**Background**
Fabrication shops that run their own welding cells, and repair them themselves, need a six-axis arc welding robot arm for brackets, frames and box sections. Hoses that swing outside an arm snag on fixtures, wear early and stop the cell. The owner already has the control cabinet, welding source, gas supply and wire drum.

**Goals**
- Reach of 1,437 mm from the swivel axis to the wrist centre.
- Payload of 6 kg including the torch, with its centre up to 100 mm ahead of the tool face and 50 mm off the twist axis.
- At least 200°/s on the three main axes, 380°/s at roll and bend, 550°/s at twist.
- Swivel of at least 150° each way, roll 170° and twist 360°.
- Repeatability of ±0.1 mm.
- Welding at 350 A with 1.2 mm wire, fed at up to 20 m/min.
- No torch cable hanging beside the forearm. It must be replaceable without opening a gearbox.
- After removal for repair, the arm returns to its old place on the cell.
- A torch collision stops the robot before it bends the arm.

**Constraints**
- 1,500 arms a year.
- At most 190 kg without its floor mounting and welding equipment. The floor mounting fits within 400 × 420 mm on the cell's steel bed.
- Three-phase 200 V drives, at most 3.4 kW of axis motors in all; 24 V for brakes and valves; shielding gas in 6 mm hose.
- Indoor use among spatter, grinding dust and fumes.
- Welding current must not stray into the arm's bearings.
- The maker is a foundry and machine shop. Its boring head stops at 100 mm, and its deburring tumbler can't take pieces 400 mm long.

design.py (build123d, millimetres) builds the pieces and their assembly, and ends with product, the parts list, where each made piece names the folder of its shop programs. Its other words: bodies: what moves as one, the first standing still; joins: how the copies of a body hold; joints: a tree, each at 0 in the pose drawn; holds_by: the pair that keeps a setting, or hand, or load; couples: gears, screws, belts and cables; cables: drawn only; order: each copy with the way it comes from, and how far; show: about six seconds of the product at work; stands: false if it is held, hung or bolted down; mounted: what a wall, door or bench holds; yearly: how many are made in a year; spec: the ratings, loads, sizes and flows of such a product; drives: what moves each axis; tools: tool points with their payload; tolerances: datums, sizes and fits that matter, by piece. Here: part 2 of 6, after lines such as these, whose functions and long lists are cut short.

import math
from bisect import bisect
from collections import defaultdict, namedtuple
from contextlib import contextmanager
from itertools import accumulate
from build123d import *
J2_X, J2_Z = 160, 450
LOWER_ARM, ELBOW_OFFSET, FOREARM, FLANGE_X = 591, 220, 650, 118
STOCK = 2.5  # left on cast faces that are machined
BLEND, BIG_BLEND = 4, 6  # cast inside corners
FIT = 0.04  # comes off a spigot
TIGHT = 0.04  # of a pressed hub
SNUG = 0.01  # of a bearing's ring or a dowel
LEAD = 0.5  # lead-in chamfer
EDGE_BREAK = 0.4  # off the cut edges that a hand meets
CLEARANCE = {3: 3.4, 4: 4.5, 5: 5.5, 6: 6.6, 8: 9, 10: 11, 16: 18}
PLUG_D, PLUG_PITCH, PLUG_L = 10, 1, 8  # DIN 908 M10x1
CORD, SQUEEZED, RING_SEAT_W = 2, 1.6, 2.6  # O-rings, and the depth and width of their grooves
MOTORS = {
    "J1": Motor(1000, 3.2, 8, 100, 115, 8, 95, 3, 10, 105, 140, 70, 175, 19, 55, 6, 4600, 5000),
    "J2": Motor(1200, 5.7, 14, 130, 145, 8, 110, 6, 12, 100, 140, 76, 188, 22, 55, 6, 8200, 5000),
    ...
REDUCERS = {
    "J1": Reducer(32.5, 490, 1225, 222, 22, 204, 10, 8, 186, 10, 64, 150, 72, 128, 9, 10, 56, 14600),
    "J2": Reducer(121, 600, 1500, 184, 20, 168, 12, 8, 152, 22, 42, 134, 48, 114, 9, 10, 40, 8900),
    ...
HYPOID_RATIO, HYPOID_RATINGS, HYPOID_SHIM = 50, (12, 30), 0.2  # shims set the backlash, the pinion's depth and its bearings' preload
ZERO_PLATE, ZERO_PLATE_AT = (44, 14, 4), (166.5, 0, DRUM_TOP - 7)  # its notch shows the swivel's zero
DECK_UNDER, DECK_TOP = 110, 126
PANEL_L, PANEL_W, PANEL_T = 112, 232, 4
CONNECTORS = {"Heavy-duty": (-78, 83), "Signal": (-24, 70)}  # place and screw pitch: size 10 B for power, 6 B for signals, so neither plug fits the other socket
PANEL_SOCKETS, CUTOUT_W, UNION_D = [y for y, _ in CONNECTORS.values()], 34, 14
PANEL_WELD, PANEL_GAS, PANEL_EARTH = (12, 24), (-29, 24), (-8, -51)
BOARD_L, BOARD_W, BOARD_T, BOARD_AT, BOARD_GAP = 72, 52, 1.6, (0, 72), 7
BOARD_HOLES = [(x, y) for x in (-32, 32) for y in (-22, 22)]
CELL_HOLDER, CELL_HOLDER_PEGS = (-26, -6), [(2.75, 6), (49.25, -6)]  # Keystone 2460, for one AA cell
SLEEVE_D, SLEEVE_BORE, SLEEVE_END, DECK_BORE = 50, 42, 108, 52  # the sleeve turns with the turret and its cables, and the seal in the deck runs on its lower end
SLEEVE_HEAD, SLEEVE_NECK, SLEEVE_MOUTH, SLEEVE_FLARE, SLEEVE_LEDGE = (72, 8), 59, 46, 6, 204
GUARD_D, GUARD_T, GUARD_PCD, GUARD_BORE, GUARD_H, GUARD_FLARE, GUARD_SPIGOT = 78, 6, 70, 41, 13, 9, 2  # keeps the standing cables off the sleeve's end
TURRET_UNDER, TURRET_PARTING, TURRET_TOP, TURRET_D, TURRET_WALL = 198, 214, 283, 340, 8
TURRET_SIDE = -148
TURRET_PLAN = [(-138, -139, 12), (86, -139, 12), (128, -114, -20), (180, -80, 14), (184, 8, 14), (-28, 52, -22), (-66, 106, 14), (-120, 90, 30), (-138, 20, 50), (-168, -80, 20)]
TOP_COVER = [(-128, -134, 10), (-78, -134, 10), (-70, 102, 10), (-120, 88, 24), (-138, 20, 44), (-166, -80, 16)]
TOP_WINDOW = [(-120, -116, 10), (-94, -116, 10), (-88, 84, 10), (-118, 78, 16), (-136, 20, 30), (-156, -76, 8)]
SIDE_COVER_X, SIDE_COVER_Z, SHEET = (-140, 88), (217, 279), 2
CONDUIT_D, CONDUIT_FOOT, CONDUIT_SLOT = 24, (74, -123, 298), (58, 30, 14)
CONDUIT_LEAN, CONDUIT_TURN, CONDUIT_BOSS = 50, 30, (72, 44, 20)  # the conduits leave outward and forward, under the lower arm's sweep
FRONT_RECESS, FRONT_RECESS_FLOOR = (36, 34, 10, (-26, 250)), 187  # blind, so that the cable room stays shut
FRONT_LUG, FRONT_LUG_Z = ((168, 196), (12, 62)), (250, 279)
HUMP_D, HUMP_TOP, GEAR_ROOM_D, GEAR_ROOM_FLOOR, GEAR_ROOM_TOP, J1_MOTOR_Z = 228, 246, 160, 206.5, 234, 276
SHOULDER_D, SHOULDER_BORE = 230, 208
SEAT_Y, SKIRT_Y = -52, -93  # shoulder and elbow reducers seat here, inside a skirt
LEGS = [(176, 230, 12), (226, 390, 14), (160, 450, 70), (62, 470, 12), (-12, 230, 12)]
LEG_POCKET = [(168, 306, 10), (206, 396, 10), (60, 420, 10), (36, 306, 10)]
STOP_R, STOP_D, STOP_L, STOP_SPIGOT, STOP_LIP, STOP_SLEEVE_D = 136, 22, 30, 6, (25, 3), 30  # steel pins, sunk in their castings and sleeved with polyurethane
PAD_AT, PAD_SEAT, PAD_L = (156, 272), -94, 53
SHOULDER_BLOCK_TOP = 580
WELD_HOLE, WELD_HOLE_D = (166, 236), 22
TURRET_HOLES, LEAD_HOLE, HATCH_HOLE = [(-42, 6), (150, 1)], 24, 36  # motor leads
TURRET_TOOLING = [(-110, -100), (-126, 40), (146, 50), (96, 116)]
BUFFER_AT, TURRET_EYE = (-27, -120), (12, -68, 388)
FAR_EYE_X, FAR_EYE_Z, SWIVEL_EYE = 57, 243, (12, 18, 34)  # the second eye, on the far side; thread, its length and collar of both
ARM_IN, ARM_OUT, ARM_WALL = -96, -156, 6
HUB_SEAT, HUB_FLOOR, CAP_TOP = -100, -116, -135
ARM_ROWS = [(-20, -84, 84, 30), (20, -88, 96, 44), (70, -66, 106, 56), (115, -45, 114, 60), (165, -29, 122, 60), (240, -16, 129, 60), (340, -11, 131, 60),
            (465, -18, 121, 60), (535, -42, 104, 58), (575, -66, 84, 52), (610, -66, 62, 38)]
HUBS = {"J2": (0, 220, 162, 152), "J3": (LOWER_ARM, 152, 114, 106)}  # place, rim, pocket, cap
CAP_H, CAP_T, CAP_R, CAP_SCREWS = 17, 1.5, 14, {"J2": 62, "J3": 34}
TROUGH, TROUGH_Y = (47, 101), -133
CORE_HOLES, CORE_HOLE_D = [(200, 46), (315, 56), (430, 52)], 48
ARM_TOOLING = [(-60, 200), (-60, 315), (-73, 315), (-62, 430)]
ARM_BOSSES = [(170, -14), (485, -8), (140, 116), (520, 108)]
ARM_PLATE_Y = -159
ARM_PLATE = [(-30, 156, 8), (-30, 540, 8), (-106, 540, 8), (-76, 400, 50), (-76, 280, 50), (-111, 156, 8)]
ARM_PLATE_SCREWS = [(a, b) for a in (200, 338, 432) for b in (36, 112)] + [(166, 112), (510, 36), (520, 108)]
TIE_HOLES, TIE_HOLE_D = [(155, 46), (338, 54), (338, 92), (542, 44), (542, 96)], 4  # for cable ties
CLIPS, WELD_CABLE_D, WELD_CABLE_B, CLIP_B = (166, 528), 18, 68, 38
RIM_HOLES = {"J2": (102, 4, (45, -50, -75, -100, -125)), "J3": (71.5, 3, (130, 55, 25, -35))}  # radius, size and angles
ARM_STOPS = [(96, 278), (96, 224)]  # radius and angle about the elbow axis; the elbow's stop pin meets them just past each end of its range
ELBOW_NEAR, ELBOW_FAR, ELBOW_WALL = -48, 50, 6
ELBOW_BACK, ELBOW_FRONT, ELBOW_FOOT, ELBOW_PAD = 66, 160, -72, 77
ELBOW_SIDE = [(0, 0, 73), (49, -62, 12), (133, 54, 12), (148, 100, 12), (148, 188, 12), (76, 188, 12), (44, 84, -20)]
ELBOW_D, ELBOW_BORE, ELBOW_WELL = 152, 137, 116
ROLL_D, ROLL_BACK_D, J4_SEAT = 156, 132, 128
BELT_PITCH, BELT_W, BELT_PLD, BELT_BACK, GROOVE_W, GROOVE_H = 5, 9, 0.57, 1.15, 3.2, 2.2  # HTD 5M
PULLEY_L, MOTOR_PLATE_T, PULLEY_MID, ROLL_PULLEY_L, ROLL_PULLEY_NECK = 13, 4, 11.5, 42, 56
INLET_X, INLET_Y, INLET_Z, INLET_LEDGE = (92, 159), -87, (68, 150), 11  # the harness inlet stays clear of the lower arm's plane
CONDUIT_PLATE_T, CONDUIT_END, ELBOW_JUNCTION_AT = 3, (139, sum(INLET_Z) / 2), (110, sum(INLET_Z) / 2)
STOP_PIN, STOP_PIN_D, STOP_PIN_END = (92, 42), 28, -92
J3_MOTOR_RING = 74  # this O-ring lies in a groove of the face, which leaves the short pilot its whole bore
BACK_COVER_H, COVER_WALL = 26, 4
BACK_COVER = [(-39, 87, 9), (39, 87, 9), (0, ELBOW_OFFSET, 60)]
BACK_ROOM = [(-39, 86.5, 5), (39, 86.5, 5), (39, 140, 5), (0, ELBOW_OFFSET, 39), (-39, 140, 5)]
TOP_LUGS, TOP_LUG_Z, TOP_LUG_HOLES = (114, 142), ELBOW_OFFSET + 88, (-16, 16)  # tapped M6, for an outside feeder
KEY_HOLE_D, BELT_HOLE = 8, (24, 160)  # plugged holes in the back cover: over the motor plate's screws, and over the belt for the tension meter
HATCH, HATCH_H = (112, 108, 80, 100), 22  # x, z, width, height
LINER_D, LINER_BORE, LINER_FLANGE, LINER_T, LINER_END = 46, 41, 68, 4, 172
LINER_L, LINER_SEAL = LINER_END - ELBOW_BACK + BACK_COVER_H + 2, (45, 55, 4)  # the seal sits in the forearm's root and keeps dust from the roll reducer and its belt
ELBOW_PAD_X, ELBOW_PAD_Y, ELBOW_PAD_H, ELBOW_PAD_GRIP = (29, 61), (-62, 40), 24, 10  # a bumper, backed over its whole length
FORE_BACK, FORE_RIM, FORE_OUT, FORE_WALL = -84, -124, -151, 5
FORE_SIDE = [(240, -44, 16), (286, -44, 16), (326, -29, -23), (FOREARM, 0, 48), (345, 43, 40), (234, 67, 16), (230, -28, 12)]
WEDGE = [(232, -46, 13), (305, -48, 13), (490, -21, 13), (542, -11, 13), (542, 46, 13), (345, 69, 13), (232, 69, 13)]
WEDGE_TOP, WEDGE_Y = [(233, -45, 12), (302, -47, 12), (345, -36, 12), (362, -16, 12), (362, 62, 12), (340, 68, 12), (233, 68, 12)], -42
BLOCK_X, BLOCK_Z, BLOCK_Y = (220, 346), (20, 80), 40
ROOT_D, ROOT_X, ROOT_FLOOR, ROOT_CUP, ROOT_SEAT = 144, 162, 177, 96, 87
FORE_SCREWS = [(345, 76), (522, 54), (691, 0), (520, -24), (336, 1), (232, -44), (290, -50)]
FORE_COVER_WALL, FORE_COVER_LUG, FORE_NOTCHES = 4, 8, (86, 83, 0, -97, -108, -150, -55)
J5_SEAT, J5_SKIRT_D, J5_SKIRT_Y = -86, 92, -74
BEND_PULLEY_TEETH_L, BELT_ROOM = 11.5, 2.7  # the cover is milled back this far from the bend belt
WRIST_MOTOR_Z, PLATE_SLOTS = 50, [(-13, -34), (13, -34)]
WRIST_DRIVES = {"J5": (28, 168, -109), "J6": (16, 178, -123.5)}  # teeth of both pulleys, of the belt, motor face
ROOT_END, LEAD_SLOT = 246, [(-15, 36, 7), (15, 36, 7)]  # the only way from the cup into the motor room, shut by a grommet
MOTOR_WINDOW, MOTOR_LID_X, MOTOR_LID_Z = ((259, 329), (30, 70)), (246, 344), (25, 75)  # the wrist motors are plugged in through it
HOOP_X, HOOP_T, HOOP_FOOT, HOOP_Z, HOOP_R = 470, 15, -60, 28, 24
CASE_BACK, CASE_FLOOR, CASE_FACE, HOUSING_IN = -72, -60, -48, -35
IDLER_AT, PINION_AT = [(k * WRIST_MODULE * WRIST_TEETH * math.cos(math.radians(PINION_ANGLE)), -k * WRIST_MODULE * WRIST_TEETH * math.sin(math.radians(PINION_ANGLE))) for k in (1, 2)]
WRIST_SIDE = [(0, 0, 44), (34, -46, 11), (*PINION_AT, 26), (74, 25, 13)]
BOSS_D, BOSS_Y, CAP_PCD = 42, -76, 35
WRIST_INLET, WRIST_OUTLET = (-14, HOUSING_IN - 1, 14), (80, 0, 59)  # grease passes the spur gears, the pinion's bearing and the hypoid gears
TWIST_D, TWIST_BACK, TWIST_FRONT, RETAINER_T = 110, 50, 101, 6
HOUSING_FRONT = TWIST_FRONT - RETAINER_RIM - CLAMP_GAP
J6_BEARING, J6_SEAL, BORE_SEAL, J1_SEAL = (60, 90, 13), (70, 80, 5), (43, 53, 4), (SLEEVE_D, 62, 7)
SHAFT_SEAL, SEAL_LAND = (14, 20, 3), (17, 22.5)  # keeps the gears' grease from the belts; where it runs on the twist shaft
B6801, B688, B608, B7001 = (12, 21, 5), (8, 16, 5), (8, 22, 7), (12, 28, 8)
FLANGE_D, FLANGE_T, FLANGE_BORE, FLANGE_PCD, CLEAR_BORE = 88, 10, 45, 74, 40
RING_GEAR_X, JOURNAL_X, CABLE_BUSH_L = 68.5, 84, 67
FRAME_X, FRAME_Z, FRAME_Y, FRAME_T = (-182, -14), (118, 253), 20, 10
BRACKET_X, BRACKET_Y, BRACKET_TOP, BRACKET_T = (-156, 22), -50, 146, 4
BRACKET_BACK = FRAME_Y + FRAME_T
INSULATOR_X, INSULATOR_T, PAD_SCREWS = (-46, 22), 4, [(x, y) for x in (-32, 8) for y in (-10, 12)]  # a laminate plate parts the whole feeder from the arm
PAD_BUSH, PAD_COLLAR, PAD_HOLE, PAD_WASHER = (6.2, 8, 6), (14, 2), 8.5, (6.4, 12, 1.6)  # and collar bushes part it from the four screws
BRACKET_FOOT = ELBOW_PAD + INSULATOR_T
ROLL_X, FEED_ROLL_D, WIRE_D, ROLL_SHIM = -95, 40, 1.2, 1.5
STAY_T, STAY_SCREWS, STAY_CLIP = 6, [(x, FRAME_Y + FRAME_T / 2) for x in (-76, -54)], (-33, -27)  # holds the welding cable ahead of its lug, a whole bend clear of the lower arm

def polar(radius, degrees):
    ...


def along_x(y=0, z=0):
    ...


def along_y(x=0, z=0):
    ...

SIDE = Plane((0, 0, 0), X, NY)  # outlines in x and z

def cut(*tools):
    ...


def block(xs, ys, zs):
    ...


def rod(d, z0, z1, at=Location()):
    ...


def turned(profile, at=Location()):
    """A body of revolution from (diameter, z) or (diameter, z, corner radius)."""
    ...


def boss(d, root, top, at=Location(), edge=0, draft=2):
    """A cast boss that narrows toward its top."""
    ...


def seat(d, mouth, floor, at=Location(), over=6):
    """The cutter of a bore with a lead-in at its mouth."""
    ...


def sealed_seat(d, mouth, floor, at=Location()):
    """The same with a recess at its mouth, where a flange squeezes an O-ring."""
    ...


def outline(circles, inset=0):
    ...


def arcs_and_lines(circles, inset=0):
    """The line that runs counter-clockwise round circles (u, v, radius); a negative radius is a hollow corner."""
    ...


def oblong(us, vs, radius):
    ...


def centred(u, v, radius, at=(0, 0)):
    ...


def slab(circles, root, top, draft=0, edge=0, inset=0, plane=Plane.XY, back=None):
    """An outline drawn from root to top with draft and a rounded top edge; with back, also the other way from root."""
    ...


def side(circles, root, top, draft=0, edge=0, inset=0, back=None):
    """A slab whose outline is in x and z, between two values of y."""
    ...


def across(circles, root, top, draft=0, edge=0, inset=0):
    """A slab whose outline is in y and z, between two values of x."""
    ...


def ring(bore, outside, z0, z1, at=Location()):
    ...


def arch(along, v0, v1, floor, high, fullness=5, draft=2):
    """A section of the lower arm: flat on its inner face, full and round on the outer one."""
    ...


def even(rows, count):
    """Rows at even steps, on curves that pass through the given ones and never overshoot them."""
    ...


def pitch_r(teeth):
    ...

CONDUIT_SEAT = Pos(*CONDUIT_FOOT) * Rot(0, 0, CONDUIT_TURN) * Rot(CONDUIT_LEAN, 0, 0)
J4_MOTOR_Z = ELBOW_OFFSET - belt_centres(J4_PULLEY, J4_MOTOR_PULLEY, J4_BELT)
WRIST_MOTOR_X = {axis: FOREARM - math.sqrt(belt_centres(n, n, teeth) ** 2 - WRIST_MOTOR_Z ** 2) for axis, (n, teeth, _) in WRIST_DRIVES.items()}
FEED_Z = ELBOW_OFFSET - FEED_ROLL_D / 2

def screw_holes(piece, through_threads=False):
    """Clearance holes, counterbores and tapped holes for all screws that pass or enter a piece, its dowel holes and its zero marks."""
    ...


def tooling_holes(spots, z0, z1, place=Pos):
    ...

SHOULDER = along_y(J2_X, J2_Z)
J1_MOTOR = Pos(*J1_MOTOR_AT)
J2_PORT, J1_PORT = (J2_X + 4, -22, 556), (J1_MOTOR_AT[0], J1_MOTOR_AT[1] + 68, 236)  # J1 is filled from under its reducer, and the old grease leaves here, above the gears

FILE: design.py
FAR_PAD_X, FAR_PAD_TOP = (J1_PORT[0] - 13, FAR_EYE_X + SWIVEL_EYE[2] / 2 + 3), FAR_EYE_Z + SWIVEL_EYE[2] / 2 + 3  # carries that plug and the second eye


def above(z):
    return block((-200, 200), (-200, 200), (z, z + 200))


def turret_hump():
    return [turned([(0, TURRET_PARTING - 2), (HUMP_D, TURRET_PARTING - 2), (HUMP_D - 2, 226, 4), (GEAR_ROOM_D + 24, 227), (GEAR_ROOM_D + 21, HUMP_TOP, 6), (0, HUMP_TOP)]),
            boss(134, TURRET_PARTING - 2, J1_MOTOR_Z + STOCK, J1_MOTOR, draft=1.2)]


def turret_disc():
    """Its rim is cast with a bevel just over the parting."""
    top = TURRET_PARTING + LEAD
    return turned([(0, TURRET_UNDER - STOCK), (312, TURRET_UNDER - STOCK), (314, TURRET_UNDER + 2), (TURRET_D - 1, TURRET_UNDER + 2), (TURRET_D, TURRET_PARTING), (TURRET_D - 2 * LEAD, top), (0, top)])


def turret_skin():
    with BuildPart() as skin:
        add(turret_disc())
        add(slab(TURRET_PLAN, TURRET_PARTING, TURRET_TOP - 2, 1.1, 3))
        add(turret_hump())
        add(slab(TOP_COVER, TURRET_TOP - 4, TURRET_TOP + STOCK, 3, inset=-1))
        add(boss(36, TURRET_TOP - 4, TURRET_TOP + STOCK, Pos(*BUFFER_AT)))
        add(slab(oblong(FAR_PAD_X, (J1_PORT[1] - 34, J1_PORT[1] + STOCK), 3), TURRET_PARTING, FAR_PAD_TOP, 1.1))
        add(slab(oblong((-24, 0), (24, 40), 3), HUMP_TOP - 6, J1_MOTOR_Z - 1, 1.1))  # a web between the cable room's wall and the motor's boss
        # the upright: a web between two legs, the ring round the reducer, and the motor's boss
        add(side(LEGS, -14, -91, 1, 4) - side(LEG_POCKET, -95, -26, 2, 6))
        add(turned([(0, SKIRT_Y), (SHOULDER_D - 2, SKIRT_Y, 2), (SHOULDER_D, -38, 12), (172, -12), (168, STOCK), (0, STOCK)], SHOULDER))
        add(side(centred(60, 46, 10, PAD_AT), -88, PAD_SEAT - STOCK))
        add(slab(oblong((J2_X - 18, J2_X + 26), (-84, -60), 3), 556, SHOULDER_BLOCK_TOP, 3, 2))
        fillet(skin.edges(Select.NEW), BIG_BLEND)
        add(boss(26, 530, J2_PORT[2] + STOCK, Pos(*J2_PORT[:2])))
        add(boss(SWIVEL_EYE[2] + 4, TURRET_EYE[0] + 32, TURRET_EYE[0] - STOCK, along_x(*TURRET_EYE[1:])))
        add(CONDUIT_SEAT * slab(centred(*CONDUIT_BOSS), -70, 0, edge=2) & above(TURRET_TOP - 6))
        cut(across(centred(*FRONT_RECESS), FRONT_RECESS_FLOOR + 20, FRONT_RECESS_FLOOR, 2, 2))
        add(slab(oblong(*FRONT_LUG, 4), *FRONT_LUG_Z, 2, 2))
        add(boss(38, TURRET_PARTING - 4, TURRET_PARTING + 12, Pos(STOP_R, 0)))
    return skin.part


def turret_core():
    """The cable room and its openings."""
    with BuildPart() as core:
        add(slab(TURRET_PLAN, TURRET_PARTING + TURRET_WALL, TURRET_TOP - 10, 0, 3, TURRET_WALL) - block((-200, 200), (-200, TURRET_SIDE + 12), (0, 300)))
        cut(*turret_hump(), rod(26, TURRET_TOP - 22, TURRET_TOP, Pos(*BUFFER_AT)), block((PAD_AT[0] - 26, PAD_AT[0] + 26), (-100, -66), (PAD_AT[1] - 16, 300)),
            rod(26, TURRET_PARTING, TURRET_PARTING + 16, Pos(STOP_R, 0)), across(centred(*FRONT_RECESS), FRONT_RECESS_FLOOR - 7, FRONT_RECESS_FLOOR + 20, inset=-7))
        add(slab(TOP_WINDOW, TURRET_TOP - 16, TURRET_TOP + 10))
        add(side(oblong((SIDE_COVER_X[0] + 18, SIDE_COVER_X[1] - 18), (230, 266), 8), TURRET_SIDE + 14, TURRET_SIDE - 10))
        add(CONDUIT_SEAT * slab(centred(*CONDUIT_SLOT), -70, 6) & above(TURRET_TOP - 12))
        add([rod(LEAD_HOLE, TURRET_TOP - 16, TURRET_TOP + 6, Pos(*at)) for at in TURRET_HOLES])
        add(rod(WELD_HOLE_D, -80, -104, along_y(*WELD_HOLE)))
    return core.part


def gear_room_core():
    with BuildPart() as core:
        add(turned([(0, 186), (REDUCERS["J1"].body - 6, 186), (REDUCERS["J1"].body - 6, GEAR_ROOM_FLOOR), (GEAR_ROOM_D, GEAR_ROOM_FLOOR), (GEAR_ROOM_D, GEAR_ROOM_TOP, 3), (SLEEVE_NECK + 3, GEAR_ROOM_TOP), (SLEEVE_NECK + 3, 252), (0, 252)]))
        add(turned([(0, GEAR_ROOM_FLOOR), (48, GEAR_ROOM_FLOOR), (48, 226), (88, 234, 4), (88, J1_MOTOR_Z + 10), (0, J1_MOTOR_Z + 10)], J1_MOTOR))
    return core.part


def shoulder_core():
    unit = REDUCERS["J2"]
    return turned([(0, SKIRT_Y - 8), (SHOULDER_BORE, SKIRT_Y - 8), (SHOULDER_BORE - 2, SEAT_Y + 2, 4), (unit.od + 8, SEAT_Y + 2), (unit.od + 2, SEAT_Y - STOCK), (unit.body - 6, SEAT_Y - STOCK),
                   (unit.body - 6, SEAT_Y + unit.spigot - 2), (128, SEAT_Y + unit.spigot - 2), (126, -14, 3), (MOTORS["J2"].pilot - 6, -14), (MOTORS["J2"].pilot - 6, 10), (0, 10)], SHOULDER)


def make_turret():
    swivel, shoulder = REDUCERS["J1"], REDUCERS["J2"]
    with BuildPart() as turret:
        add(turret_skin())
        cut(turret_core(), gear_room_core(), shoulder_core())
        cut(rod(330, TURRET_UNDER - 6, TURRET_UNDER))
        cut(seat(swivel.body, TURRET_UNDER, TURRET_UNDER + swivel.spigot + 1))
        cut(seat(SLEEVE_HEAD[0], GEAR_ROOM_TOP, GEAR_ROOM_TOP + SLEEVE_HEAD[1], over=1))
        cut(rod(136, J1_MOTOR_Z, J1_MOTOR_Z + 10, J1_MOTOR))
        cut(seat(MOTORS["J1"].pilot, J1_MOTOR_Z, J1_MOTOR_Z - 6, J1_MOTOR))
        cut(slab(TOP_COVER, TURRET_TOP, TURRET_TOP + 4, inset=-3), rod(40, TURRET_TOP, TURRET_TOP + 4, Pos(*BUFFER_AT)))
        cut(block((-160, 110), (TURRET_SIDE - 8, TURRET_SIDE), (TURRET_PARTING, TURRET_TOP + 4)) - turret_disc())
        cut(rod(shoulder.od + 10, SEAT_Y - 4, SEAT_Y, SHOULDER), rod(176, 0, 4, SHOULDER), side(centred(62, 48, 10, PAD_AT), PAD_SEAT, PAD_SEAT - 4))
        cut(seat(shoulder.body, SEAT_Y, SEAT_Y + shoulder.spigot + 1, SHOULDER), sealed_seat(MOTORS["J2"].pilot, 0, -15, SHOULDER))
        cut(rod(28, J2_PORT[2], J2_PORT[2] + 12, Pos(*J2_PORT[:2])), rod(SWIVEL_EYE[2] + 6, TURRET_EYE[0] - 4, TURRET_EYE[0], along_x(*TURRET_EYE[1:])))
        cut(block((FAR_PAD_X[0] - 2, FAR_PAD_X[1] + 2), (J1_PORT[1], J1_PORT[1] + 4), (TURRET_PARTING + LEAD, FAR_PAD_TOP + 2)))
        cut(seat(STOP_D, TURRET_UNDER, TURRET_UNDER + STOP_SPIGOT, Pos(STOP_R, 0)), seat(STOP_D, PAD_SEAT, PAD_SEAT + STOP_SPIGOT, along_y(*PAD_AT)))
        cut(*tooling_holes(TURRET_TOOLING, TURRET_UNDER - 4, TURRET_PARTING + 10))
        screw_holes("Turret")
        cut(rod(PLUG_D - PLUG_PITCH, 505, J2_PORT[2], Pos(*J2_PORT[:2])), rod(PLUG_D - PLUG_PITCH, J1_PORT[1] - 34, J1_PORT[1], along_y(J1_PORT[0], J1_PORT[2])))  # grease ways
    return turret.part


# ================================================================ lower arm
def arm_loft(wall=0, first=0, last=None):
    rows = even(ARM_ROWS, 22)[first:last]
    return Solid.make_loft([arch(a, b0 + wall, b1 - wall, ARM_IN - wall, high - 2 * wall) for a, b0, b1, high in rows])


def arm_trough(grow=0):
    return side(oblong((-TROUGH[0] + grow, -TROUGH[1] - grow), (48, 640), 12 + grow), ARM_OUT - 14, TROUGH_Y + grow, 4, 7 + grow)


def on_arm(a, b):
    return along_y(-b, a)


def cap_screws(axis):
    return [(0, HUBS[axis][0] + way * CAP_SCREWS[axis] / 2) for way in (-1, 1)]


def cap_boss(at):
    return boss(15, HUB_FLOOR, CAP_TOP + CAP_T - STOCK, along_y(*at))


ARM_STOPS_AT = [(x, LOWER_ARM + z) for x, z in (polar(*at) for at in ARM_STOPS)]


def arm_skin():
    with BuildPart() as skin:
        add(arm_loft())
        for a, b in ARM_BOSSES:
            add(boss(30, ARM_IN, ARM_OUT + 4, on_arm(a, b), 3))
            fillet(skin.edges(Select.NEW), BIG_BLEND)
        for a, b in ARM_PLATE_SCREWS + [(a, CLIP_B) for a in CLIPS]:
            add(boss(20, ARM_IN, ARM_PLATE_Y - STOCK, on_arm(a, b)))
        for place, rim, pocket, _ in HUBS.values():
            add(turned([(0, ARM_IN + STOCK), (rim - 8, ARM_IN + STOCK), (rim - 7, ARM_IN), (rim, ARM_IN), (rim - 1, ARM_IN - 12, 3), ((rim + pocket) / 2 + 6, ARM_IN - 16), (pocket + 14, CAP_TOP + 2, 4), (0, CAP_TOP + 2)], on_arm(place, 0)))
        add([cap_boss(at) for axis in HUBS for at in cap_screws(axis)])
        add(boss(32, ARM_IN, ARM_IN - 38, along_y(*ARM_STOPS_AT[0]), 5))
        cut(arm_trough())
    return skin.part


def arm_pocket(axis, out=ARM_OUT - 2):
    place, _, pocket, _ = HUBS[axis]
    return turned([(0, HUB_FLOOR - 1), (pocket + 2, HUB_FLOOR - 1, 3), (pocket + 2 - (HUB_FLOOR - out) / 25, out), (0, out)], on_arm(place, 0))


def arm_core():
    """The hollow of the beam, which opens into both hub pockets and through three holes in the inner face."""
    with BuildPart() as core:
        add(arm_loft(ARM_WALL, 4, 18))
        cut(arm_trough(ARM_WALL), *[rod(18, ARM_OUT + 15, ARM_OUT - 5, on_arm(a, b)) for a, b in ARM_PLATE_SCREWS + [(CLIPS[0], CLIP_B)]])
        add(slab(oblong((-36, 28), (HUB_FLOOR - 5, ARM_OUT + 12), 8), 60, 112))
        add(slab(oblong((-36, 0), (HUB_FLOOR - 5, ARM_OUT + 12), 8), 480, LOWER_ARM - 40))
        cut(rod(30, ARM_IN, ARM_OUT, along_y(*ARM_STOPS_AT[0])), rod(18, ARM_OUT + 15, ARM_OUT - 5, on_arm(*ARM_PLATE_SCREWS[-2])))
        cut(rod(24, ARM_IN, ARM_OUT, on_arm(*ARM_BOSSES[0])))  # the wall is solid where it meets the shoulder pad
        for axis in HUBS:
            add(arm_pocket(axis).cut(*map(cap_boss, cap_screws(axis))))
        for a, b in CORE_HOLES:
            add(rod(CORE_HOLE_D, ARM_IN - 10, ARM_IN, on_arm(a, b)))
    return core.part


def make_lower_arm():
    with BuildPart() as arm:
        add(arm_skin())
        cut(arm_core())
        for axis, (place, *_) in HUBS.items():
            cut(rod(HUBS[axis][1] - 4, ARM_IN, ARM_IN + 4, on_arm(place, 0)), seat(REDUCERS[axis].out_d, ARM_IN, HUB_SEAT, on_arm(place, 0)))
            cut(*[rod(18, CAP_TOP + CAP_T, CAP_TOP - 3, along_y(*at)) for at in cap_screws(axis)])
            cut(rod(16, HUB_FLOOR, HUB_FLOOR - 3, on_arm(place, 0)), rod(PLUG_D - PLUG_PITCH, HUB_FLOOR, ARM_IN, on_arm(place, 0)))  # grease outlet
            radius, d, angles = RIM_HOLES[axis]
            cut(*[rod(d, ARM_IN + 1, CAP_TOP, along_y(x, place + z)) for x, z in (polar(radius, angle) for angle in angles)])
        cut(block((-140, 0), (ARM_PLATE_Y, ARM_PLATE_Y - 5), (140, 560)))
        cut(*[seat(STOP_D, ARM_IN, ARM_IN - STOP_SPIGOT, along_y(*at)) for at in ARM_STOPS_AT])
        cut(*tooling_holes(ARM_TOOLING, ARM_OUT, HUB_FLOOR, along_y))
        screw_holes("Lower arm")
    return arm.part


# ================================================================ elbow housing
ROLL = along_x(0, ELBOW_OFFSET)
J3_PORT = (-74, -22)
HATCH_SCREWS = [(HATCH[0] + u * (HATCH[2] / 2 - 9), HATCH[1] + v * (HATCH[3] / 2 - 12)) for u in (-1, 1) for v in (-1, 1)]


def elbow_skin():
    with BuildPart() as skin:
        add(side(ELBOW_SIDE, 0, ELBOW_FAR - 2, 1.2, 5, back=ELBOW_NEAR))
        add(turned([(0, 1), (ELBOW_D - 2, 1), (ELBOW_D, 0), (ELBOW_D - 5, SKIRT_Y, 2), (0, SKIRT_Y)], along_y()))
        add(turned([(0, ELBOW_BACK - STOCK), (ROLL_BACK_D, ELBOW_BACK - STOCK), (ROLL_BACK_D + 3, 94), (ROLL_D, 104, 6), (ROLL_D, ELBOW_FRONT + STOCK), (0, ELBOW_FRONT + STOCK)], ROLL))
        add(side(oblong(INLET_X, INLET_Z, 10), ELBOW_NEAR + 16, INLET_Y - STOCK, 1.2, 2))
        add(side(oblong(INSULATOR_X, (44, ELBOW_PAD + STOCK), 4), 0, 40, 1.2, back=-22))  # feeder pad
        add(side(oblong((27, 64), (ELBOW_FOOT - STOCK, -50), 3), 0, ELBOW_PAD_Y[1], 1.2, back=ELBOW_PAD_Y[0] - 1))
        add(side(centred(*HATCH[2:], 12, HATCH[:2]), ELBOW_FAR - 8, ELBOW_FAR + STOCK, 2))
        for x in TOP_LUGS:
            add(side(oblong((x - 9, x + 9), (TOP_LUG_Z - 26, TOP_LUG_Z), 4), 0, 26, 2, 2, back=-26))
            fillet(skin.edges(Select.NEW), BLEND)
        add(boss(STOP_PIN_D + 2, ELBOW_NEAR + 4, STOP_PIN_END, along_y(*STOP_PIN), 3, 1.5))
        fillet(skin.edges(Select.NEW), BLEND)
        add(side([(*STOP_PIN, 8), (0.7 * STOP_PIN[0], 0.7 * STOP_PIN[1], 9)], ELBOW_NEAR + 4, STOP_PIN_END + 18, 2, 3))  # a web ties the stop pin to the skirt
    return skin.part


def elbow_core():
    """Motor room, cable inlet and the opening under the hatch."""
    unit = REDUCERS["J4"]
    with BuildPart() as core:
        add(side(ELBOW_SIDE, ELBOW_NEAR + ELBOW_WALL, ELBOW_FAR - 2 - ELBOW_WALL, inset=ELBOW_WALL + 1))
        cut(block((-90, ELBOW_BACK + 11), (-60, 60), (-90, 260)), block((0, 200), (-60, 60), (176, 260)), rod(ROLL_D - 4, 60, 170, ROLL), boss(STOP_PIN_D + 8, ELBOW_NEAR, ELBOW_NEAR + 12, along_y(*STOP_PIN)))
        add(across(centred(63, 66, 4, (0, J4_MOTOR_Z)), ELBOW_BACK - 10, ELBOW_BACK + MOTORS["J4"].stator + 4))
        add(side(oblong((84, 144), (84, 132), 8), ELBOW_FAR - 12, ELBOW_FAR + 10))
        add(side(oblong((INLET_X[0] + ELBOW_WALL, INLET_X[1] - ELBOW_WALL + 1.5), (INLET_Z[0] + INLET_LEDGE, INLET_Z[1] - INLET_LEDGE), 4), ELBOW_NEAR + 10, INLET_Y - 12))
    return core.part


def elbow_bore_cores():
    bend, roll = REDUCERS["J3"], REDUCERS["J4"]
    return [turned([(0, SKIRT_Y - 8), (ELBOW_BORE, SKIRT_Y - 8), (ELBOW_BORE, SEAT_Y - STOCK), (bend.body - 6, SEAT_Y - STOCK), (bend.body - 6, SEAT_Y + bend.spigot - 2), (78, SEAT_Y + bend.spigot - 2), (76, -12, 3),
                    (MOTORS["J3"].pilot - 6, -12), (MOTORS["J3"].pilot - 6, STOCK), (104, STOCK), (106, -26, 4), (132, -26, 4), (132, 34, 4), (ELBOW_WELL + 2, 41), (ELBOW_WELL + 3, ELBOW_FAR + 8), (0, ELBOW_FAR + 8)], along_y())
            - block((-70, -45), (-30, J3_PORT[1] + 10), (-10, 10)),
            turned([(0, ELBOW_BACK - 10), (70, ELBOW_BACK - 10), (70, 77), (102, 77, 3), (104, J4_SEAT - roll.spigot + 1), (roll.body - 6, J4_SEAT - roll.spigot + 1), (roll.body - 6, J4_SEAT + STOCK),
                    (roll.od - 4, J4_SEAT + STOCK), (roll.od - 4, ELBOW_FRONT + 10), (0, ELBOW_FRONT + 10)], ROLL)]


def make_elbow_housing():
    bend, roll = REDUCERS["J3"], REDUCERS["J4"]
    with BuildPart() as elbow:
        add(elbow_skin())
        cut(elbow_core(), *elbow_bore_cores())
        cut(rod(bend.od + 1, SEAT_Y - 4, SEAT_Y, along_y()), rod(ELBOW_WELL - 8, 0, 4, along_y()))
        cut(seat(bend.body, SEAT_Y, SEAT_Y + bend.spigot + 1, along_y()), seat(MOTORS["J3"].pilot, 0, -13, along_y()))
        cut(ring(J3_MOTOR_RING + CORD - RING_SEAT_W, J3_MOTOR_RING + CORD + RING_SEAT_W, -SQUEEZED, 1, along_y()))
        cut(block((INLET_X[0] - 2, INLET_X[1] + 2), (INLET_Y, INLET_Y - 4), (INLET_Z[0] - 2, INLET_Z[1] + 2)))
        cut(block((ELBOW_BACK - 6, ELBOW_BACK), (-80, 80), (ELBOW_PAD + 0.2, 300)), rod(ROLL_D + 4, ELBOW_FRONT, ELBOW_FRONT + 4, ROLL))
        cut(seat(roll.od + 2, ELBOW_FRONT, J4_SEAT, ROLL))
        cut(seat(roll.body, J4_SEAT, J4_SEAT - roll.spigot - 1, ROLL))
        cut(block((-50, 26), (-26, 44), (ELBOW_PAD, ELBOW_PAD + 4)), block((26, 68), (ELBOW_PAD_Y[0] - 4, 52), (ELBOW_FOOT - 4, ELBOW_FOOT)), block((60, 165), (ELBOW_FAR, ELBOW_FAR + 4), (50, 159)))
        cut(rod(16, J3_PORT[0] - 5, J3_PORT[0], along_x(J3_PORT[1], 0)), rod(PLUG_D - PLUG_PITCH, J3_PORT[0], -34, along_x(J3_PORT[1], 0)))  # grease way
        screw_holes("Elbow housing")
    return elbow.part


def back_cover_skin():
    return across(BACK_COVER, ELBOW_BACK + STOCK, ELBOW_BACK - BACK_COVER_H, 1.5, 5) + boss(LINER_FLANGE + 6, ELBOW_BACK - BACK_COVER_H + 1, ELBOW_BACK - BACK_COVER_H - 2 - STOCK, ROLL)


def back_cover_core():
    return across(BACK_ROOM, ELBOW_BACK + STOCK, ELBOW_BACK - BACK_COVER_H + COVER_WALL, 1.5, 2, -0.2)


def make_elbow_back_cover():
    with BuildPart() as cover:
        add(back_cover_skin())
        cut(back_cover_core())
        cut(block((ELBOW_BACK, ELBOW_BACK + 4), (-80, 80), (60, 300)), rod(LINER_FLANGE + 10, ELBOW_BACK - BACK_COVER_H - 2, 20, ROLL))
        cut(seat(LINER_D, ELBOW_BACK - BACK_COVER_H - 2, ELBOW_BACK - 10, ROLL))
        cut(*[rod(KEY_HOLE_D, ELBOW_BACK - BACK_COVER_H - 1, ELBOW_BACK - BACK_COVER_H + COVER_WALL + 1, along_x(*at)) for at in KEY_HOLES])
        screw_holes("Elbow back cover", through_threads=True)
    return cover.part


def hatch_skin():
    return side(centred(*HATCH[2:], 12, HATCH[:2]), ELBOW_FAR - STOCK, ELBOW_FAR + 7, 2, 2, 1) + side(centred(HATCH[2] - 8, HATCH[3] - 38, 14, HATCH[:2]), ELBOW_FAR + 4, ELBOW_FAR + HATCH_H, 6, 6)


def hatch_core():
    return side(centred(HATCH[2] - 17, HATCH[3] - 47, 10, HATCH[:2]), ELBOW_FAR - STOCK, ELBOW_FAR + HATCH_H - COVER_WALL, 4, 3)


def make_elbow_hatch():
    with BuildPart() as hatch:
        add(hatch_skin())
        cut(hatch_core())
        cut(block((60, 165), (ELBOW_FAR - 4, ELBOW_FAR), (50, 172)), rod(HATCH_HOLE, ELBOW_FAR, ELBOW_FAR + 30, along_y(*HATCH[:2])))
        screw_holes("Elbow hatch")
    return hatch.part


# ================================================================ forearm
NOSE, ROLL_FACE = along_y(FOREARM, 0), J4_SEAT + REDUCERS["J4"].out
ACCESS = [(way * polar(REDUCERS["J4"].out_pcd / 2, 67.5)[0], polar(REDUCERS["J4"].out_pcd / 2, 67.5)[1]) for way in (-1, 1)]


def wedge(lower, upper, top, inset=0):
    foot, head = ([SIDE.offset(-y).location * e for e in arcs_and_lines(shape, inset)] for shape, y in ((lower, FORE_BACK), (upper, top)))
    return Solid(Shell([Face(Wire(foot)), Face(Wire(head)), *map(Face.make_surface_from_curves, foot, head)])).fix()


def forearm_root():
    return turned([(0, ROOT_X - STOCK), (ROOT_D, ROOT_X - STOCK), (ROOT_D, 178), (ROOT_D - 5, 181), (ROOT_D - 5, 204, 20), (116, 242, 4), (0, 242)], along_x())


def plate_bosses():
    return [(WRIST_MOTOR_X[axis] + u, WRIST_MOTOR_Z + v, face) for axis, (*_, face) in WRIST_DRIVES.items() for u, v in PLATE_SLOTS]


def forearm_skin():
    with BuildPart() as skin:
        add(side(FORE_SIDE, FORE_BACK, FORE_RIM - STOCK, 1.3))
        add(wedge(WEDGE, WEDGE_TOP, WEDGE_Y))
        add(side(oblong(BLOCK_X, BLOCK_Z, 8), WEDGE_Y - 6, BLOCK_Y + STOCK, 1.1, 4))
        add(forearm_root())
        add(boss(J5_SKIRT_D + 1, FORE_BACK, J5_SKIRT_Y, NOSE))
        add(side(centred(HOOP_T + 6, 54, 5, (HOOP_X, HOOP_Z)), FORE_BACK + 4, HOOP_FOOT + STOCK, 3))
    return skin.part


def forearm_core():
    """Belt tray, motor room, the hollow of the wedge and the cup round the roll screws."""
    unit = REDUCERS["J5"]
    with BuildPart() as core:
        add(side(FORE_SIDE, FORE_RIM - 10, FORE_BACK - FORE_WALL, 0, 3, FORE_WALL + 1))
        cut(*[rod(11, FORE_BACK, FORE_RIM - STOCK, along_y(*at)) for at in FORE_SCREWS], rod(J5_SKIRT_D, FORE_BACK, J5_SEAT - 12, NOSE))
        cut(*[rod(13, FORE_BACK, face - STOCK, along_y(x, z)) for x, z, face in plate_bosses()])
        partition = (side(FORE_SIDE, FORE_BACK - 1, WEDGE_Y, inset=0.3) - side(FORE_SIDE, FORE_BACK - 1, WEDGE_Y, inset=FORE_WALL + 1)) & block((280, 600), (-90, -40), (-80, 20))
        hollow = [*WEDGE[:2], (474, -23, 13), (512, -15, 13), (512, 48, 13), *WEDGE[5:]]
        add(wedge(hollow, WEDGE_TOP, WEDGE_Y - FORE_WALL, FORE_WALL + 0.5) - forearm_root() - block((HOOP_X - 9, 600), (-90, -40), (-60, 90)) - partition)
        add(side(oblong((BLOCK_X[0] + 6, BLOCK_X[1] - 10), (BLOCK_Z[0] + 7, BLOCK_Z[1] - 7), 3), FORE_BACK - 12, BLOCK_Y - 7))
        add(side(oblong(*MOTOR_WINDOW, 6), BLOCK_Y - 10, BLOCK_Y + 12))
        add([rod(30, FORE_BACK - 8, FORE_BACK + 3, along_y(*at)) for at in ((262, -24), (380, 32), (426, 26))])
        add(turned([(0, J5_SEAT - 16), (unit.body - 6, J5_SEAT - 16), (unit.body - 6, J5_SEAT + STOCK), (unit.od - 4, J5_SEAT + STOCK), (unit.od - 4, J5_SKIRT_Y + 6), (0, J5_SKIRT_Y + 6)], NOSE))
        add(turned([(0, ROOT_X - 10), (LINER_D + 4, ROOT_X - 10), (LINER_D + 4, ROOT_FLOOR + 2), (ROOT_CUP, ROOT_FLOOR + 2, 3), (ROOT_CUP, BLOCK_X[0] + 1), (88, 230), (88, ROOT_END), (0, ROOT_END)], along_x())
            - block((BLOCK_X[0], ROOT_END + 1), (-60, 60), (BLOCK_Z[0], 60)))
        add(across(LEAD_SLOT, BLOCK_X[0] - 2, BLOCK_X[0] + 9))
    return core.part

def make_forearm():
    unit = REDUCERS["J5"]
    with BuildPart() as arm:
        add(forearm_skin())
        cut(forearm_core())
        cut(block((200, 720), (FORE_RIM, FORE_RIM - 6), (-80, 100)), rod(ROOT_D + 4, ROOT_X - 4, ROOT_X, along_x()))
        cut(*[rod(15, face, face - 4, along_y(x, z)) for x, z, face in plate_bosses()])
        cut(seat(REDUCERS["J4"].out_d, ROOT_X, ROLL_FACE, along_x()), seat(LINER_SEAL[1], ROLL_FACE, ROLL_FACE + LINER_SEAL[2], along_x(), 1))
        cut(rod(ROOT_SEAT, ROOT_FLOOR, ROOT_FLOOR + 5, along_x()))
        cut(seat(unit.od + 1, J5_SKIRT_Y, J5_SEAT, NOSE))
        cut(seat(unit.body, J5_SEAT, J5_SEAT - 13, NOSE))
        cut(side(centred(HOOP_T + 10, 58, 5, (HOOP_X, HOOP_Z)), HOOP_FOOT, HOOP_FOOT + 4))
        cut(*[rod(16, BLOCK_X[1] - 2, BLOCK_X[1] + 2, along_x(*at)) for at in ACCESS])
        cut(block((MOTOR_LID_X[0] - 2, BLOCK_X[1] + 2), (BLOCK_Y, BLOCK_Y + 4), (BLOCK_Z[0] - 2, BLOCK_Z[1] + 2)))
        screw_holes("Forearm")
    return arm.part


def forearm_cover_skin():
    with BuildPart() as cover:
        add(side(FORE_SIDE, FORE_RIM + STOCK, FORE_OUT, 4, 6, 0.9))
        add(side([(384, 36, 7), (598, 9, 7)], FORE_OUT + 1, FORE_OUT - 1.5, 25))
        fillet(cover.edges(Select.NEW), 2.5)
        cut(*screw_notches(FORE_RIM - FORE_COVER_LUG, 0))
    return cover.part


def screw_notches(floor, wall):
    """The scallops in the cover's edge that its screws sit in."""
    return [side([(x, z, 7 + wall), (x + polar(16, way)[0], z + polar(16, way)[1], 14 + wall)], FORE_OUT - 2, floor, 4) for (x, z), way in zip(FORE_SCREWS, FORE_NOTCHES)]


def forearm_cover_core():
    return side(FORE_SIDE, FORE_RIM + STOCK, FORE_OUT + FORE_COVER_WALL, 3, 3, 1.3 + FORE_COVER_WALL).cut(*screw_notches(FORE_RIM + STOCK, FORE_COVER_WALL + 0.5))


def make_forearm_cover():
    with BuildPart() as cover:
        add(forearm_cover_skin())
        cut(forearm_cover_core())
        cut(block((200, 720), (FORE_RIM + 4, FORE_RIM), (-80, 100)))
        belt = pitch_r(WRIST_DRIVES["J5"][0]) + BELT_BACK + BELT_ROOM
        cut(side([(WRIST_MOTOR_X["J5"] + 14, WRIST_MOTOR_Z - 2, belt), (FOREARM, 0, belt)], FORE_RIM + 1, FORE_RIM - 3.5))
        screw_holes("Forearm cover")
    return cover.part


# ================================================================ wrist
PINION, BEND_FACE = along_y(*PINION_AT), J5_SEAT + REDUCERS["J5"].out
GEAR_POCKET = [(0, 0, 27), (*PINION_AT, 20)]


def wrist_arm_skin():
    return side(WRIST_SIDE, CASE_FACE + STOCK, CASE_BACK - 1.5, 1.5, 3) + boss(BOSS_D, CASE_BACK, BOSS_Y - STOCK, PINION) - boss(B7001[1] - 4, BOSS_Y - STOCK - 1, BOSS_Y + 1, PINION, 1, 5)


def wrist_arm_core():
    return side(GEAR_POCKET, CASE_FACE + STOCK, CASE_FLOOR + 2, 3, 2, 1.5)


def make_wrist_arm():
    with BuildPart() as case:
        add(wrist_arm_skin())
        cut(wrist_arm_core())
        cut(block((-60, 100), (CASE_FACE + 4, CASE_FACE), (-70, 60)), side(GEAR_POCKET, CASE_FACE + 1, CASE_FLOOR))
        cut(rod(J5_SKIRT_D + 3, CASE_BACK, BOSS_Y - 4, along_y()), rod(BOSS_D + 2, BOSS_Y, BOSS_Y - 4, PINION))
        cut(seat(REDUCERS["J5"].out_d, CASE_BACK, BEND_FACE, along_y()), seat(SHAFT_SEAL[1], BEND_FACE, BEND_FACE + SHAFT_SEAL[2] + 0.3, along_y(), 1))
        cut(seat(B6801[1] - SNUG, CASE_FLOOR, CASE_FLOOR - B6801[2], along_y(), 1), seat(B7001[1], CASE_FLOOR, BOSS_Y - 1, PINION, 1))
        cut(rod(17, BOSS_Y, CASE_FACE, along_y()), seat(B688[0] - 2 * SNUG, CASE_FLOOR, CASE_FLOOR - 9, along_y(*IDLER_AT), 1))
        screw_holes("Wrist arm")
    return case.part


def wrist_housing_skin():
    with BuildPart() as skin:
        add(side(WRIST_SIDE, CASE_FACE - STOCK, HOUSING_IN, 3, 4))
        add(turned([(0, TWIST_BACK - 1), (TWIST_D - 8, TWIST_BACK - 1, 5), (TWIST_D - 4, 66), (TWIST_D, 70), (TWIST_D, HOUSING_FRONT + STOCK), (0, HOUSING_FRONT + STOCK)], along_x()))
        add(side(oblong((69, 98), (44, TWIST_D / 2 + 5), 3), 0, 12, 3, back=-12))  # pad of the grease outlet and the zero mark
    return skin.part


def wrist_housing_core():
    return turned([(0, TWIST_BACK - 8), (43, TWIST_BACK - 8), (43, TWIST_BACK + 5), (81, TWIST_BACK + 5, 3), (81, TWIST_FRONT - J6_BEARING[2] + STOCK), (J6_BEARING[1] - 5, TWIST_FRONT - J6_BEARING[2] + STOCK),
                   (J6_BEARING[1] - 5, TWIST_FRONT + 10), (0, TWIST_FRONT + 10)], along_x())


def make_wrist_housing():
    with BuildPart() as housing:
        add(wrist_housing_skin())
        cut(wrist_housing_core())
        cut(block((-60, 90), (CASE_FACE, CASE_FACE - 10), (-70, 60)), rod(TWIST_D + 4, HOUSING_FRONT, HOUSING_FRONT + 4, along_x()))
        cut(seat(J6_BEARING[1], HOUSING_FRONT, TWIST_FRONT - J6_BEARING[2], along_x()), rod(60, TWIST_BACK - 3, TWIST_BACK, along_x()))
        cut(seat(48, TWIST_BACK, TWIST_BACK + 7, along_x(), 1))
        cut(seat(B7001[1], CASE_FACE, CASE_FACE + B7001[2] + HYPOID_SHIM, PINION), rod(23, CASE_FACE, CASE_FACE + B7001[2] + 1.2, PINION), rod(17, CASE_FACE, -12, PINION), rod(18, CASE_FACE - 1, CASE_FACE + 1.5, along_y()))
        inlet, outlet = along_y(WRIST_INLET[0], WRIST_INLET[2]), Pos(*WRIST_OUTLET[:2])
        cut(rod(16, WRIST_INLET[1], WRIST_INLET[1] + 3, inlet), rod(16, WRIST_OUTLET[2], WRIST_OUTLET[2] + 3, outlet), rod(PLUG_D - PLUG_PITCH, 36, WRIST_OUTLET[2], outlet),
            rod(PLUG_D, CASE_FACE - 1, WRIST_INLET[1], inlet))
        screw_holes("Wrist housing")
    return housing.part


# ================================================================ sheet pieces
def flat_piece(name, shape, thickness, openings=(), broken=False):
    """An opening is an outline, or the place and diameter of a round hole; broken: its outline is chamfered on both faces."""
    with BuildPart() as sheet:
        with BuildSketch():
            add(Face(outline(shape)))
            for opening in openings:
                if isinstance(opening, list):
                    add(Face(outline(opening)), mode=Mode.SUBTRACT)
                else:
                    with Locations(opening[:2]):
                        Circle(opening[2] / 2, mode=Mode.SUBTRACT)
        extrude(amount=thickness)
        if broken:
            chamfer([edge for face in sheet.faces().filter_by(Plane.XY) for edge in face.outer_wire().edges()], EDGE_BREAK)
        screw_holes(name, through_threads=True)
    return sheet.part


def slot(at, way, d):
    return [(at[0] + k * way[0], at[1] + k * way[1], CLEARANCE[d] / 2) for k in (-1, 1)]


J4_PLATE_SLOTS = [(u, v) for u in (-37, 37) for v in (-17, 17)]
KEY_HOLES = [(u, J4_MOTOR_Z + v) for u, v in J4_PLATE_SLOTS] + [BELT_HOLE]


def make_zero_plate():
    width, height, thickness = ZERO_PLATE
    corners, top = centred(width, height, 2), height / 2
    return flat_piece("Zero plate", [*corners[:3], (3, top - 0.5, 0.5), (0, top - 2, -0.5), (-3, top - 0.5, 0.5), corners[3]], thickness)


def make_connector_plate():
    return flat_piece("Connector plate", centred(PANEL_L, PANEL_W, 6), PANEL_T, [*(centred(pitch - 19, CUTOUT_W, 2, (0, y)) for y, pitch in CONNECTORS.values()), (*PANEL_WELD, 23)])


def make_turret_top_cover():
    return flat_piece("Turret top cover", TOP_COVER, SHEET)


def make_turret_side_cover():
    return flat_piece("Turret side cover", oblong(SIDE_COVER_X, SIDE_COVER_Z, 3), SHEET)


def make_cable_plate():
    return flat_piece("Cable plate", ARM_PLATE, SHEET, [(-b, a, TIE_HOLE_D) for a, b in TIE_HOLES], broken=True)


def make_conduit_plate():
    return flat_piece("Conduit plate", oblong((INLET_X[0] + 1, INLET_X[1] + 1), INLET_Z, 8), CONDUIT_PLATE_T, [centred(CONDUIT_SLOT[1], CONDUIT_SLOT[0], CONDUIT_SLOT[2], CONDUIT_END)])


def make_motor_lid():
    return flat_piece("Motor lid", oblong(MOTOR_LID_X, MOTOR_LID_Z, 5), SHEET)


def make_cable_stay():
    (x0, y), (x1, _) = STAY_SCREWS
    return flat_piece("Cable stay", [(x1, y, 7), (x0, y, 7), (STAY_CLIP[0] - 8, STAY_CLIP[1], 7), (*STAY_CLIP, 7)], STAY_T)


def make_roll_motor_plate():
    """Its slots tighten the belt."""
    return flat_piece("Roll motor plate", centred(85, 58, 4), MOTOR_PLATE_T, [(0, 0, MOTORS["J4"].pilot + 0.3), *(slot(at, (0, 1.5), 5) for at in J4_PLATE_SLOTS)])


def make_wrist_motor_plate():
    return flat_piece("Wrist motor plate", oblong((-22, 22), (-42, 21), 5), MOTOR_PLATE_T, [(0, 0, MOTORS["Wrist"].pilot + 0.3), *(slot(at, (2, 0), 5) for at in PLATE_SLOTS)])


def make_cable_hoop():
    with BuildPart() as hoop:
        add(slab([(HOOP_FOOT + 4, -20, 4), (2, 0, HOOP_R + 8), (HOOP_FOOT + 4, 20, 4)], 0, HOOP_T))
        cut(slab([(-20, 0, HOOP_R - 4), (2, 0, HOOP_R)], -1, HOOP_T + 1))
        screw_holes("Cable hoop")
    return hoop.part


def make_feeder_frame():
    return flat_piece("Feeder frame", oblong(FRAME_X, FRAME_Z, 8), FRAME_T, [(ROLL_X, FEED_Z, 24.3)])


def bush_holes():
    return [rod(PAD_HOLE, ELBOW_PAD, BRACKET_FOOT + BRACKET_T, Pos(*at)) for at in PAD_SCREWS]


def make_feeder_bracket():
    back = BRACKET_BACK
    with BuildPart() as bracket:
        add(across(oblong((BRACKET_Y - 20, back + BRACKET_T), (BRACKET_FOOT, BRACKET_TOP + 20), 2 * BRACKET_T), *BRACKET_X))
        cut(across(oblong((BRACKET_Y - 40, back), (BRACKET_FOOT + BRACKET_T, BRACKET_TOP + 40), BRACKET_T), BRACKET_X[0] - 1, BRACKET_X[1] + 1))
        add(block(BRACKET_X, (BRACKET_Y, back + BRACKET_T), (BRACKET_FOOT, BRACKET_TOP)), mode=Mode.INTERSECT)
        cut(*bush_holes())
        screw_holes("Feeder bracket")
    return bracket.part


def make_feeder_insulator():
    with BuildPart() as plate:
        add(block(INSULATOR_X, (BRACKET_Y, BRACKET_BACK + BRACKET_T), (ELBOW_PAD, BRACKET_FOOT)))
        cut(*bush_holes())
    return plate.part


def hub_cap(name, axis):
    """Spun; its flat top lies on z = 0 and the skirt rises from there."""
    d = HUBS[axis][3]
    with BuildPart() as cap:
        add(turned([(0, 0), (d, 0, CAP_R), (d, CAP_H), (d - 2 * CAP_T, CAP_H), (d - 2 * CAP_T, CAP_T, CAP_R - CAP_T), (0, CAP_T)]))
        screw_holes(name)
    return cap.part


def make_shoulder_cap():
    return hub_cap("Shoulder cap", "J2")


def make_elbow_cap():
    return hub_cap("Elbow cap", "J3")


def make_battery_board():
    """Keeps the six encoders counting while the cabinet is off."""
    with BuildPart() as board:
        with BuildSketch():
            Rectangle(BOARD_L, BOARD_W)
        extrude(amount=BOARD_T)
        with Locations(*BOARD_HOLES):
            Hole(1.6)
        with Locations(CELL_HOLDER), Locations(*CELL_HOLDER_PEGS):
            Hole(1.32)
    return board.part


# ================================================================ turned pieces: (diameter, z) or (diameter, z, corner radius) round the section
def lathe_piece(name, profile, through_threads=False):
    with BuildPart() as piece:
        add(turned(profile))
        screw_holes(name, through_threads)
    return piece.part


def stop_pin(length):
    """Its spigot lies below z = 0, and the lip keeps its buffer on."""
    lip, t = STOP_LIP
    return [(CLEARANCE[10], -STOP_SPIGOT), (STOP_D - 1, -STOP_SPIGOT), (STOP_D - FIT, 0.5 - STOP_SPIGOT), (STOP_D - FIT, length - t), (lip, length - t), (lip, length - 0.5), (lip - 1, length),
            (17, length), (17, length - 10), (CLEARANCE[10], length - 10)]


SLEEVE_SHOULDER = GEAR_ROOM_TOP + SLEEVE_HEAD[1]
PROFILES = {
    "Swivel sleeve": [(SLEEVE_BORE + 1, SLEEVE_END), (SLEEVE_D - 3, SLEEVE_END), (SLEEVE_D - FIT, SLEEVE_END + 4), (SLEEVE_D - FIT, DECK_TOP + 2), (SLEEVE_D + 2, DECK_TOP + 4), (SLEEVE_D + 2, GEAR_ROOM_TOP),
                      (SLEEVE_HEAD[0] + 2 * TIGHT, GEAR_ROOM_TOP), (SLEEVE_HEAD[0] + 2 * TIGHT, SLEEVE_SHOULDER - LEAD), (SLEEVE_HEAD[0] - 1, SLEEVE_SHOULDER), (SLEEVE_NECK, SLEEVE_SHOULDER), (SLEEVE_NECK, HUMP_TOP + 1),
                      (SLEEVE_MOUTH, HUMP_TOP + 1, SLEEVE_FLARE), (SLEEVE_MOUTH, SLEEVE_LEDGE), (SLEEVE_BORE + 1, SLEEVE_LEDGE), (SLEEVE_BORE, SLEEVE_LEDGE - LEAD), (SLEEVE_BORE, SLEEVE_END + LEAD)],
    "Cable guard": [(GUARD_BORE, -GUARD_H, GUARD_FLARE), (GUARD_PCD - 9, -GUARD_H), (GUARD_PCD - 9, -GUARD_T), (GUARD_D - 1, -GUARD_T), (GUARD_D, 0.5 - GUARD_T), (GUARD_D, 0), (J1_SEAL[1] - 0.2, 0),
                    (J1_SEAL[1] - 0.2, GUARD_SPIGOT - 1), (J1_SEAL[1] - 1.2, GUARD_SPIGOT - 0.5), (DECK_BORE, GUARD_SPIGOT - 0.5), (DECK_BORE, -3), (GUARD_BORE + 1, -3), (GUARD_BORE, -3.5)],
    "Roll liner": [(LINER_BORE + 3, -LINER_T), (LINER_FLANGE - 1, -LINER_T), (LINER_FLANGE, 0.5 - LINER_T), (LINER_FLANGE, 0), (LINER_D - 0.1, 0), (LINER_D - 0.1, LINER_L - 14), (LINER_SEAL[0] - FIT, LINER_L - 12),
                   (LINER_SEAL[0] - FIT, LINER_L - 2.5), (LINER_SEAL[0] - 1.5, LINER_L), (LINER_BORE + 1, LINER_L), (LINER_BORE, LINER_L - 0.5), (LINER_BORE, 1.5 - LINER_T)],
    "Cable bush": [(CLEAR_BORE + 4, -4), (55, -4), (56, -3.5), (56, 0), (48 + 2 * TIGHT, 0), (48 + 2 * TIGHT, 4), (FLANGE_BORE - 0.6, 6), (FLANGE_BORE - 0.6, CABLE_BUSH_L - 12),
                   (BORE_SEAL[0], CABLE_BUSH_L - 10), (BORE_SEAL[0], CABLE_BUSH_L - 1), (BORE_SEAL[0] - 0.8, CABLE_BUSH_L), (CLEAR_BORE + 1, CABLE_BUSH_L), (CLEAR_BORE, CABLE_BUSH_L - 0.5), (CLEAR_BORE, -2)],
    "Stop bush": stop_pin(STOP_L),
    "Stop post": stop_pin(PAD_L),
